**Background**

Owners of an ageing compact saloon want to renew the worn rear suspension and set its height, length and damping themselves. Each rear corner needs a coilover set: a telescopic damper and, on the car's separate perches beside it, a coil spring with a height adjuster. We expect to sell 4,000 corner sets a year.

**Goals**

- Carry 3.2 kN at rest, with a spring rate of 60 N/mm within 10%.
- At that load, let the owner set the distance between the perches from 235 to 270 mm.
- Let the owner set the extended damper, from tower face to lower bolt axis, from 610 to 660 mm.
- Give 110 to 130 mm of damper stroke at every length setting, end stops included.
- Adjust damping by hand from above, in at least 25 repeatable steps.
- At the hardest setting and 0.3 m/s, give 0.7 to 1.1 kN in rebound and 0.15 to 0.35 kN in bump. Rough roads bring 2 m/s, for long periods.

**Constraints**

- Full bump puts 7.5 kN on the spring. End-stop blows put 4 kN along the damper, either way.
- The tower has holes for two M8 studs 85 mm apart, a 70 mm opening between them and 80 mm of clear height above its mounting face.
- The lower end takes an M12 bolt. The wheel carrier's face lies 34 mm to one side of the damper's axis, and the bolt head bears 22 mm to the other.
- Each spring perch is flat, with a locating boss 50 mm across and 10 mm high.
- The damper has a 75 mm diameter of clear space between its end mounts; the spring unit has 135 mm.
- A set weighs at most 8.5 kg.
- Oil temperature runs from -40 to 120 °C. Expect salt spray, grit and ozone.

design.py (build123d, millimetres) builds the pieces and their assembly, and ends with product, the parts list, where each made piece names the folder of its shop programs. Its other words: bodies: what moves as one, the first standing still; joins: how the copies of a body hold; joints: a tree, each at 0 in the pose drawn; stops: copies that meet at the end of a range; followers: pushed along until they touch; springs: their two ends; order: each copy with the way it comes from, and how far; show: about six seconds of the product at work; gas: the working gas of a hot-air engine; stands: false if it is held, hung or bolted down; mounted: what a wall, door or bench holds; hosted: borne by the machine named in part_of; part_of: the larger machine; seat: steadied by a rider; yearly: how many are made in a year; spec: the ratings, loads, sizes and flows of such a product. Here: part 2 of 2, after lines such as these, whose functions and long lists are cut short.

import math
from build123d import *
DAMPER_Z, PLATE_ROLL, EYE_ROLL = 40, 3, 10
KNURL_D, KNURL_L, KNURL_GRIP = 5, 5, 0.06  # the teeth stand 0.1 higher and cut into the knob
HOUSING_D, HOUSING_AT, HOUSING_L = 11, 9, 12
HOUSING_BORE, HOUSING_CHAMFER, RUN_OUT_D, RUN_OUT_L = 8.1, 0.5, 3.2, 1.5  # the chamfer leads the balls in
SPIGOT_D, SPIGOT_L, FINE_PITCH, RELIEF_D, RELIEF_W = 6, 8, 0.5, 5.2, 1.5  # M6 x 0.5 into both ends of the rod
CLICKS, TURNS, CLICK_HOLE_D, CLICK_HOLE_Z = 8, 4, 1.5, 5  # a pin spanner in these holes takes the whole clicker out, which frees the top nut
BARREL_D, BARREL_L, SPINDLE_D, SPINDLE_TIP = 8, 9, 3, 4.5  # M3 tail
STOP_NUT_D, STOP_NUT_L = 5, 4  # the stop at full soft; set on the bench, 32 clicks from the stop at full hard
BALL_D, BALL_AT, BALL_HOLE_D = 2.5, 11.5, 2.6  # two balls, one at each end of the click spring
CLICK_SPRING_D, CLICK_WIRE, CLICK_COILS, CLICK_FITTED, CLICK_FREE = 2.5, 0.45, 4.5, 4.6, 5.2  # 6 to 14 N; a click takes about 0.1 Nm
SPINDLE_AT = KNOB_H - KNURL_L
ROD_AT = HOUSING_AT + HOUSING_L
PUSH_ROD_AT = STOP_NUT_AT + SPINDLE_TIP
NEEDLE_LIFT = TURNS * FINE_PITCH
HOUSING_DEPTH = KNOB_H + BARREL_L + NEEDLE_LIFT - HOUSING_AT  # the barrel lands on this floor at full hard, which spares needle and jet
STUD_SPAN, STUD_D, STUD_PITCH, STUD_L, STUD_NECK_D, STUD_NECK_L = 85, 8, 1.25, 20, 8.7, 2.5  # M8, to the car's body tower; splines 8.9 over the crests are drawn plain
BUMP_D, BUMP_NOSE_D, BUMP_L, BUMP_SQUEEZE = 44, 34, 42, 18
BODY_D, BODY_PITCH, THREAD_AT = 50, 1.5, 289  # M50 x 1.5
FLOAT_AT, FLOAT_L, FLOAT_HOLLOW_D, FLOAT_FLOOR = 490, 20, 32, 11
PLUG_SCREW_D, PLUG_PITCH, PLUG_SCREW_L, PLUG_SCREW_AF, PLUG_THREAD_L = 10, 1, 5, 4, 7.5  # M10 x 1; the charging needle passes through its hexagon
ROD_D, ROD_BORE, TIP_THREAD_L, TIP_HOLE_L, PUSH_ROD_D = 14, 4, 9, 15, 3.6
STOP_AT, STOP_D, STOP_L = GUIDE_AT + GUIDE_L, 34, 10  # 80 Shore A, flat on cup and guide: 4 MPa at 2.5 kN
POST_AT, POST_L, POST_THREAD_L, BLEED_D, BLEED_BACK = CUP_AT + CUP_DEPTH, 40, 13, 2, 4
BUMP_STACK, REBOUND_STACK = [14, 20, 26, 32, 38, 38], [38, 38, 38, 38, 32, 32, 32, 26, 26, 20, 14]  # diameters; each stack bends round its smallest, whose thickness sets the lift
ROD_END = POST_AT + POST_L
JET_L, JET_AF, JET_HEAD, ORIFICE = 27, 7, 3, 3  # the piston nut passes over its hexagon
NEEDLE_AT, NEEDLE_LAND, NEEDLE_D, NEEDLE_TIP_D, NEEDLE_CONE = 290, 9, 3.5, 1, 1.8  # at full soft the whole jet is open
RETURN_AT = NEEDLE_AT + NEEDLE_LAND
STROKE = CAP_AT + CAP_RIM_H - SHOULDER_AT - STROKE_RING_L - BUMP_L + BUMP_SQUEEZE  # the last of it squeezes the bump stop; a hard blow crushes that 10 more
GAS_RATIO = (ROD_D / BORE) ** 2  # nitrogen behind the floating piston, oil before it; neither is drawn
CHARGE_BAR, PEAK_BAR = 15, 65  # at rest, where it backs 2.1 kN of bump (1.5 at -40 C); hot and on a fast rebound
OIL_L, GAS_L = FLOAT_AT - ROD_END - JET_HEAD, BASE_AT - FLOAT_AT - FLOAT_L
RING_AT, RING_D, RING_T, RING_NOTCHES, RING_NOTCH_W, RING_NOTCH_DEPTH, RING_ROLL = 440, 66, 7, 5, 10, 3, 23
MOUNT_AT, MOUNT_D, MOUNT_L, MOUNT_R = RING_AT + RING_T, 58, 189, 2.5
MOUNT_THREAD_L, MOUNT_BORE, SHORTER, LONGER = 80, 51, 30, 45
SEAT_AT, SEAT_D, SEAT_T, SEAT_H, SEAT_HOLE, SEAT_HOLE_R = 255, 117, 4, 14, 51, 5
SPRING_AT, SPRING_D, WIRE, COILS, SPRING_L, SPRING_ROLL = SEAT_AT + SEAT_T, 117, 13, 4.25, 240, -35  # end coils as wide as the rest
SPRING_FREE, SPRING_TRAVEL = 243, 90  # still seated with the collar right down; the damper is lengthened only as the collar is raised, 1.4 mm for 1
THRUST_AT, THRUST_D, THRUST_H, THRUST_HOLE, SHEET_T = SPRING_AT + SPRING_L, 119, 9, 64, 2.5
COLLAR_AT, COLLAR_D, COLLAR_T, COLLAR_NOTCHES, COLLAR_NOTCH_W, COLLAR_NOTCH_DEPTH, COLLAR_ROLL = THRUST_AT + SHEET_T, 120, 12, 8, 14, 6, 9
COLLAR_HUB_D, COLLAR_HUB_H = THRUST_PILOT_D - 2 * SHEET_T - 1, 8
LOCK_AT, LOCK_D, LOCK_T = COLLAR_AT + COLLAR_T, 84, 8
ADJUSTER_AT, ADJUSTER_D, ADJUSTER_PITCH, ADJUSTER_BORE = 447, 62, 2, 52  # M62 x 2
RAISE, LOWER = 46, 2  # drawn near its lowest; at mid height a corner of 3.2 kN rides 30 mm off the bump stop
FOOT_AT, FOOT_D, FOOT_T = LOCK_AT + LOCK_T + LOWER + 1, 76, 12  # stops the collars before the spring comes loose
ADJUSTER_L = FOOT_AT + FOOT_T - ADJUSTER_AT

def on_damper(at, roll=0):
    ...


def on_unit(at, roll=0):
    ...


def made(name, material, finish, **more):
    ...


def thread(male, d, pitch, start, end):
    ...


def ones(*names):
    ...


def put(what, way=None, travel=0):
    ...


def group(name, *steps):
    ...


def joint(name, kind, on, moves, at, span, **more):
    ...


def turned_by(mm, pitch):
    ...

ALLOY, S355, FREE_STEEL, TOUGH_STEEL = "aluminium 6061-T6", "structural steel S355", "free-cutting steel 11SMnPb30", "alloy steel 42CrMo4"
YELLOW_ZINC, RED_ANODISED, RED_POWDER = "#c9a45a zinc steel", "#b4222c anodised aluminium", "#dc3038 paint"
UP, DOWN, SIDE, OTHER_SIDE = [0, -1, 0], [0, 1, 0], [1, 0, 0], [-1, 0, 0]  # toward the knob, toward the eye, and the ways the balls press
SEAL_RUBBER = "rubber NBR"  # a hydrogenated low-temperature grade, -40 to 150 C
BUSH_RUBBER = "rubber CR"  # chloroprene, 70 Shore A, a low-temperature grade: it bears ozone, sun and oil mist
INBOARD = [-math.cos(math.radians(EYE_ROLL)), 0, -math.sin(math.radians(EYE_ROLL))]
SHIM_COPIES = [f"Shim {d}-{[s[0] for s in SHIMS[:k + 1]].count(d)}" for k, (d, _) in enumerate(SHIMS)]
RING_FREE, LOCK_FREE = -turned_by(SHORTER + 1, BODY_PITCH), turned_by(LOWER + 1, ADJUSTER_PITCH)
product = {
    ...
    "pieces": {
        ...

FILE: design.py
        **made("Lower bush", BUSH_RUBBER, "black rubber"),
        **made("Top plate", S355, "black paint"),
        **made("Upper bush", BUSH_RUBBER, "black rubber"),
        **made("Top washer", S355, YELLOW_ZINC),

        **made("Click housing", "stainless steel 303", "#d6cba8 stainless steel", threads=[thread(True, SPIGOT_D, FINE_PITCH, HOUSING_L + RELIEF_W, HOUSING_L + SPIGOT_L), thread(False, SPINDLE_D, FINE_PITCH, HOUSING_DEPTH + RUN_OUT_L, HOUSING_L + SPIGOT_L)]),
        **made("Spindle", TOUGH_STEEL, "zinc steel", threads=[thread(True, SPINDLE_D, FINE_PITCH, KNURL_L + BARREL_L + 1, PUSH_ROD_AT - SPINDLE_AT)]),
        **made("Stop nut", "brass C360", "brass", threads=[thread(False, SPINDLE_D, FINE_PITCH, 0, STOP_NUT_L)]),
        **made("Click spring", "stainless steel 304", "stainless steel"),
        **made("Knob", ALLOY, RED_ANODISED),
        **made("Adjuster sleeve", ALLOY, "aluminium", threads=[thread(True, ADJUSTER_D, ADJUSTER_PITCH, 0, ADJUSTER_L - FOOT_T - 4)]),
        **made("Lock collar", ALLOY, RED_ANODISED, threads=[thread(False, ADJUSTER_D, ADJUSTER_PITCH, 0, LOCK_T)]),
        **made("Spring collar", ALLOY, RED_ANODISED, threads=[thread(False, ADJUSTER_D, ADJUSTER_PITCH, -COLLAR_HUB_H, COLLAR_T)]),
        **made("Thrust ring", "steel DC01", "#8a7c30 zinc steel"),
        **made("Spring", "spring steel", "gloss black paint"),  # chrome-silicon wire of 1900 MPa
        **made("Spring seat", ALLOY, RED_ANODISED),
        "Wiper": {"bought": "metal-cased rod wiper 14 x 24 x 4, nitrile lip", "material": "rubber NBR", "finish": "#6b5428 rubber", "grams": 4},
        "Rod seal": {"bought": "u-cup rod seal 14 x 22 x 5, low-temperature HNBR, -40 to 150 C, 100 bar", "material": SEAL_RUBBER, "finish": "black rubber", "grams": 1.1},
        "Guide bush": {"bought": "wrapped composite bush 14 x 16 x 15", "material": "mild steel strip with sintered bronze and PTFE lining", "finish": "tin-plated steel", "grams": 5.3},
        "O-ring": {"bought": "ORING 38.5x2.5", "material": SEAL_RUBBER},
        "Needle O-ring": {"bought": "ORING 3x1", "material": SEAL_RUBBER},
        "Plug screw": {"bought": "hollow lock screw M10 x 1 x 5, through hexagon 4", "material": "steel", "finish": "zinc steel", "grams": 2.3, "threads": [thread(True, PLUG_SCREW_D, PLUG_PITCH, 0, PLUG_SCREW_L)]},
        "Piston nut": {"bought": "ISO4032 M10x1.25"},
        "Top nut": {"bought": "ISO10511 M10x1.25", "finish": YELLOW_ZINC},
        "Stud": {"bought": "splined press-in stud M8 x 24, class 10.9", "material": "steel", "finish": "#dba450 zinc steel", "grams": 13, "hosted": True, "threads": [thread(True, STUD_D, STUD_PITCH, -STUD_L, -STUD_NECK_L)]},
        "Ball": {"bought": f"BALL {BALL_D}"},
    },

    "bodies": {
        "car": ones("Mount tube", "Mount end", "Eye", "Bush shell", "Eye bush", "Eye sleeve", "Adjuster sleeve"),  # on the car, eye and adjuster sit on parts that move against each other
        "body": ones("Body", "Body cap", "Wiper", "Rod guide", "Rod seal", "Guide bush", "Base cap", "Charging plug", "Plug screw", "O-ring"),
        "lock ring": ones("Lock ring"),
        "floating piston": ones("Floating piston") + ["O-ring-2", "Piston band-2"],
        "rod": ones("Rod", "Rebound stop", "Stop cup", "Piston", "Piston band", "Backing washer", "Piston nut", "Jet", "Needle spring", "Bump stop", "Stroke ring", "Bellows", "Lower washer", "Spacer", "Lower bush",
                    "Top plate", "Upper bush", "Top washer", "Top nut", "Click housing", "Stud") + ["Stud-2"] + SHIM_COPIES,  # the give of shims and bushes is no joint
        "knob": ones("Spindle", "Knob", "Stop nut", "Click spring"),
        "ball": ["Ball-1"],
        "other ball": ["Ball-2"],
        "push rod": ones("Push rod"),
        "needle": ones("Needle", "Needle O-ring"),
        "collar": ones("Spring collar"),
        "thrust ring": ones("Thrust ring", "Spring"),
        "lock collar": ones("Lock collar"),
        "seat": ones("Spring seat"),
    },
    "joins": [
        ["Mount end-1", "Mount tube-1", "weld"], ["Eye-1", "Mount end-1", "weld"],  # MIG, all round
        ["Base cap-1", "Body-1", "weld"],  # TIG, flush in its vee and gas-tight
        ["Eye bush-1", "Eye sleeve-1", "overmould"], ["Eye bush-1", "Bush shell-1", "overmould"], ["Bush shell-1", "Eye-1", "press"],
        ["Wiper-1", "Body cap-1", "press"], ["Guide bush-1", "Rod guide-1", "press"],
        ["Rebound stop-1", "Rod-1", "press"], ["Bump stop-1", "Rod-1", "press"], ["Bellows-1", "Lower washer-1", "snap"],
        ["Stud-1", "Top plate-1", "press"], ["Stud-2", "Top plate-1", "press"], ["Knob-1", "Spindle-1", "press"],
        ["Piston nut-1", "Rod-1", "glue"], ["Jet-1", "Rod-1", "glue"], ["Stop nut-1", "Spindle-1", "glue"], ["Body cap-1", "Body-1", "glue"],  # threadlocker
    ],
    "joints": [
        joint("length", "screw", "car", "body", on_damper(MOUNT_AT), [-turned_by(LONGER, BODY_PITCH), turned_by(SHORTER, BODY_PITCH)], pitch=BODY_PITCH,
              after={"lock ring": RING_FREE}, holds_by=ones("Lock ring", "Mount tube")),  # the range of use; it has no stops, and screws right out of the mount
        joint("lock ring", "screw", "body", "lock ring", on_damper(RING_AT), [RING_FREE, 0], pitch=BODY_PITCH),  # it can be run further up the thread
        joint("stroke", "slide", "body", "rod", on_damper(STOP_AT), [0, STROKE], holds_by="load"),
        joint("gas", "slide", "body", "floating piston", on_damper(FLOAT_AT), [-OIL_L, GAS_L], holds_by="load"),  # the oil moves it by a tenth of the stroke, and -8 to 15 mm with its heat; no couple
        joint("clicks", "screw", "rod", "knob", on_damper(ROD_AT), [0, 360 * TURNS], pitch=FINE_PITCH, holds_by=ones("Ball", "Click housing")),
        joint("ball", "slide", "knob", "ball", on_damper(BALL_AT), [-0.5, 0], axis=SIDE),
        joint("other ball", "slide", "knob", "other ball", on_damper(BALL_AT), [-0.5, 0], axis=OTHER_SIDE),
        joint("push rod", "slide", "rod", "push rod", on_damper(PUSH_ROD_AT), [0, NEEDLE_LIFT], holds_by="load"),
        joint("needle", "slide", "rod", "needle", on_damper(NEEDLE_AT), [0, NEEDLE_LIFT], holds_by="load"),
        joint("height", "screw", "car", "collar", on_unit(COLLAR_AT), [-turned_by(RAISE, ADJUSTER_PITCH), turned_by(LOWER, ADJUSTER_PITCH)], pitch=ADJUSTER_PITCH,
              after={"lock collar": LOCK_FREE}, holds_by=ones("Lock collar", "Spring collar")),  # the range of use; it has no stops, and screws right off the sleeve
        joint("lock collar", "screw", "car", "lock collar", on_unit(LOCK_AT), [0, LOCK_FREE], pitch=ADJUSTER_PITCH),  # it also follows the spring collar up, to lock it at any height
        {"name": "thrust", "type": "hinge", "on": "collar", "moves": "thrust ring", "at": list(on_unit(COLLAR_AT).position), "axis": DOWN},  # the collar turns under the spring
        joint("spring", "slide", "thrust ring", "seat", on_unit(SEAT_AT), [0, SPRING_TRAVEL], hosted=True, holds_by="load"),  # the car's suspension arm guides the seat
    ],

    "stops": [
        {"joint": "stroke", "at": 0, "between": ones("Rebound stop", "Rod guide")},
        {"joint": "stroke", "at": STROKE - BUMP_SQUEEZE, "between": ones("Bump stop", "Body cap")},  # the foam then gives, and ends the stroke by its rising force
        {"joint": "gas", "at": -OIL_L, "between": ones("Floating piston", "Jet")},
        {"joint": "gas", "at": GAS_L, "between": ones("Floating piston", "Base cap")},
        {"joint": "clicks", "at": 0, "between": ones("Stop nut", "Click housing")},
        {"joint": "clicks", "at": 360 * TURNS, "between": ones("Spindle", "Click housing")},
        {"joint": "needle", "at": NEEDLE_LIFT, "between": ones("Needle", "Jet")},
        {"joint": "lock ring", "at": 0, "between": ones("Lock ring", "Mount tube")},
        {"joint": "lock collar", "at": 0, "between": ones("Lock collar", "Spring collar")},
        {"joint": "lock collar", "at": LOCK_FREE, "between": ones("Lock collar", "Adjuster sleeve")},
    ],
    "followers": [
        {"joint": "ball", "between": ones("Ball", "Click housing"), "toward": 1},
        {"joint": "other ball", "between": ["Ball-2", "Click housing-1"], "toward": 1},
        {"joint": "push rod", "between": ones("Push rod", "Spindle"), "toward": -1},
        {"joint": "needle", "between": ones("Needle", "Push rod"), "toward": -1},  # both are returned by the needle spring and the oil's pressure
    ],
    "springs": [
        {"copy": "Spring-1", "from": ["seat", list(on_unit(SPRING_AT).position)], "to": ["thrust ring", list(on_unit(THRUST_AT).position)]},
        {"copy": "Needle spring-1", "from": ["needle", list(on_damper(RETURN_AT).position)], "to": ["rod", list(on_damper(ROD_END - JET_L).position)]},
        {"copy": "Click spring-1", "from": ["other ball", [-CLICK_FITTED / 2, BALL_AT, DAMPER_Z]], "to": ["ball", [CLICK_FITTED / 2, BALL_AT, DAMPER_Z]]},
    ],
    "order": [
        put("Mount tube"), put("Mount end", DOWN, 10), put("Eye", DOWN, 10),
        group("bushing", put("Eye bush"), put("Bush shell", INBOARD, 35), put("Eye sleeve", INBOARD, 45)), put("@bushing", INBOARD, 45),  # shell and sleeve are not pushed on but bonded in the mould
        group("needle", put("Needle"), put("Needle O-ring", UP, 8)),
        group("piston", put("Piston"), put("Piston band", UP, 15)),
        group("rod", put("Rod"), put("@needle", DOWN, 60), put("Needle spring", DOWN, 50), put("Jet", DOWN, 32), put("Stop cup", DOWN, 55), *[put(s, DOWN, 45) for s in SHIM_COPIES[:len(BUMP_STACK)]], put("@piston", DOWN, 45),
              *[put(s, DOWN, 25) for s in SHIM_COPIES[len(BUMP_STACK):]], put("Backing washer", DOWN, 25), put("Piston nut", DOWN, 20), put("Rebound stop", UP, 280)),  # 22 Nm: 11 kN clamps the shims
        group("floating piston", put("Floating piston"), put("O-ring-2", UP, 15), put("Piston band-2", DOWN, 15)),
        group("guide", put("Rod guide"), put("Guide bush", DOWN, 20), put("Rod seal", UP, 8), put("O-ring-1", DOWN, 12)),
        group("cap", put("Body cap"), put("Wiper", UP, 8)),
        group("damper", put("Body"), put("Base cap", DOWN, 12), put("@floating piston", UP, 260), put("Charging plug", DOWN, 15), put("Plug screw", DOWN, 10),  # the floating piston is set 6 high
              put("@rod", UP, 105), put("@guide", UP, 270), put("@cap", UP, 250), put("Lock ring", DOWN, 155)),  # brim-full of oil: the guide spills the air, then sends that piston home; nitrogen comes last
        put("@damper", UP, 145), put("Bump stop", UP, 145), put("Stroke ring", UP, 100),
        group("boot", put("Lower washer"), put("Bellows", DOWN, 10)), put("@boot", UP, 205),
        group("spacer", put("Lower bush"), put("Spacer", DOWN, 35)), put("@spacer", UP, 80),
        group("plate", put("Top plate"), put("Stud-1", DOWN, 35), put("Stud-2", DOWN, 35)), put("@plate", UP, 62),
        put("Upper bush", UP, 40), put("Top washer", UP, 25), put("Top nut", UP, 22), put("Push rod", UP, 275),  # 15 Nm, with bellows, stroke ring and bump stop slid down off the rod's flats
        group("clicker", put("Spindle"), put("Click spring", SIDE, 7), put("Ball-1", SIDE, 4), put("Ball-2", OTHER_SIDE, 4), put("Click housing", DOWN, 25), put("Stop nut", DOWN, 6), put("Knob", UP, 7)),
        put("@clicker", UP, 15),  # 2 Nm, dry
        put("Adjuster sleeve", SIDE, 10), put("Lock collar", UP, 85), put("Spring collar", UP, 75), put("Thrust ring", UP, 65), put("Spring", UP, 60), put("Spring seat", UP, 15),
    ],
    "spec": {
        "grams": 7470,
        "mates": [["Stud-1", "M8"], ["Stud-2", "M8"], ["Top plate-1", f"holes {STUD_SPAN}"]],
        "loads": [{"in": "Body-1", "bar": PEAK_BAR}, {"on": "Top plate-1", "newtons": 4700, "way": UP}, {"on": "Top plate-1", "newtons": 5000, "way": DOWN},
                  {"on": "Spring seat-1", "newtons": 8500, "way": DOWN}, {"joint": "clicks", "newton_metres": 0.5}],
        "work": [{"drive": "clicks", "by": "finger", "out": "needle", "travel": NEEDLE_LIFT, "newtons": 30}],
        "flows": [{"of": "oil", "bar": CHARGE_BAR, "in": [0, ROD_END + JET_HEAD - 1, DAMPER_Z], "out": [ROD_D / 2 - 1, POST_AT - BLEED_BACK, DAMPER_Z],
                   "open": {"clicks": 0}, "shut": {"clicks": 360 * TURNS}}],
    },
    "show": [
        {"move": {"clicks": 720}, "seconds": 1.2},
        {"move": {"stroke": 110, "gas": 110 * GAS_RATIO, "spring": 70}, "seconds": 1},
        {"move": {"stroke": 0, "gas": 0, "spring": 0}, "seconds": 1.6},
        {"move": {"height": -1440, "thrust": 1440}, "seconds": 1.2},
        {"move": {"height": 0, "thrust": 0, "clicks": 0}, "seconds": 1.2},
    ],
}
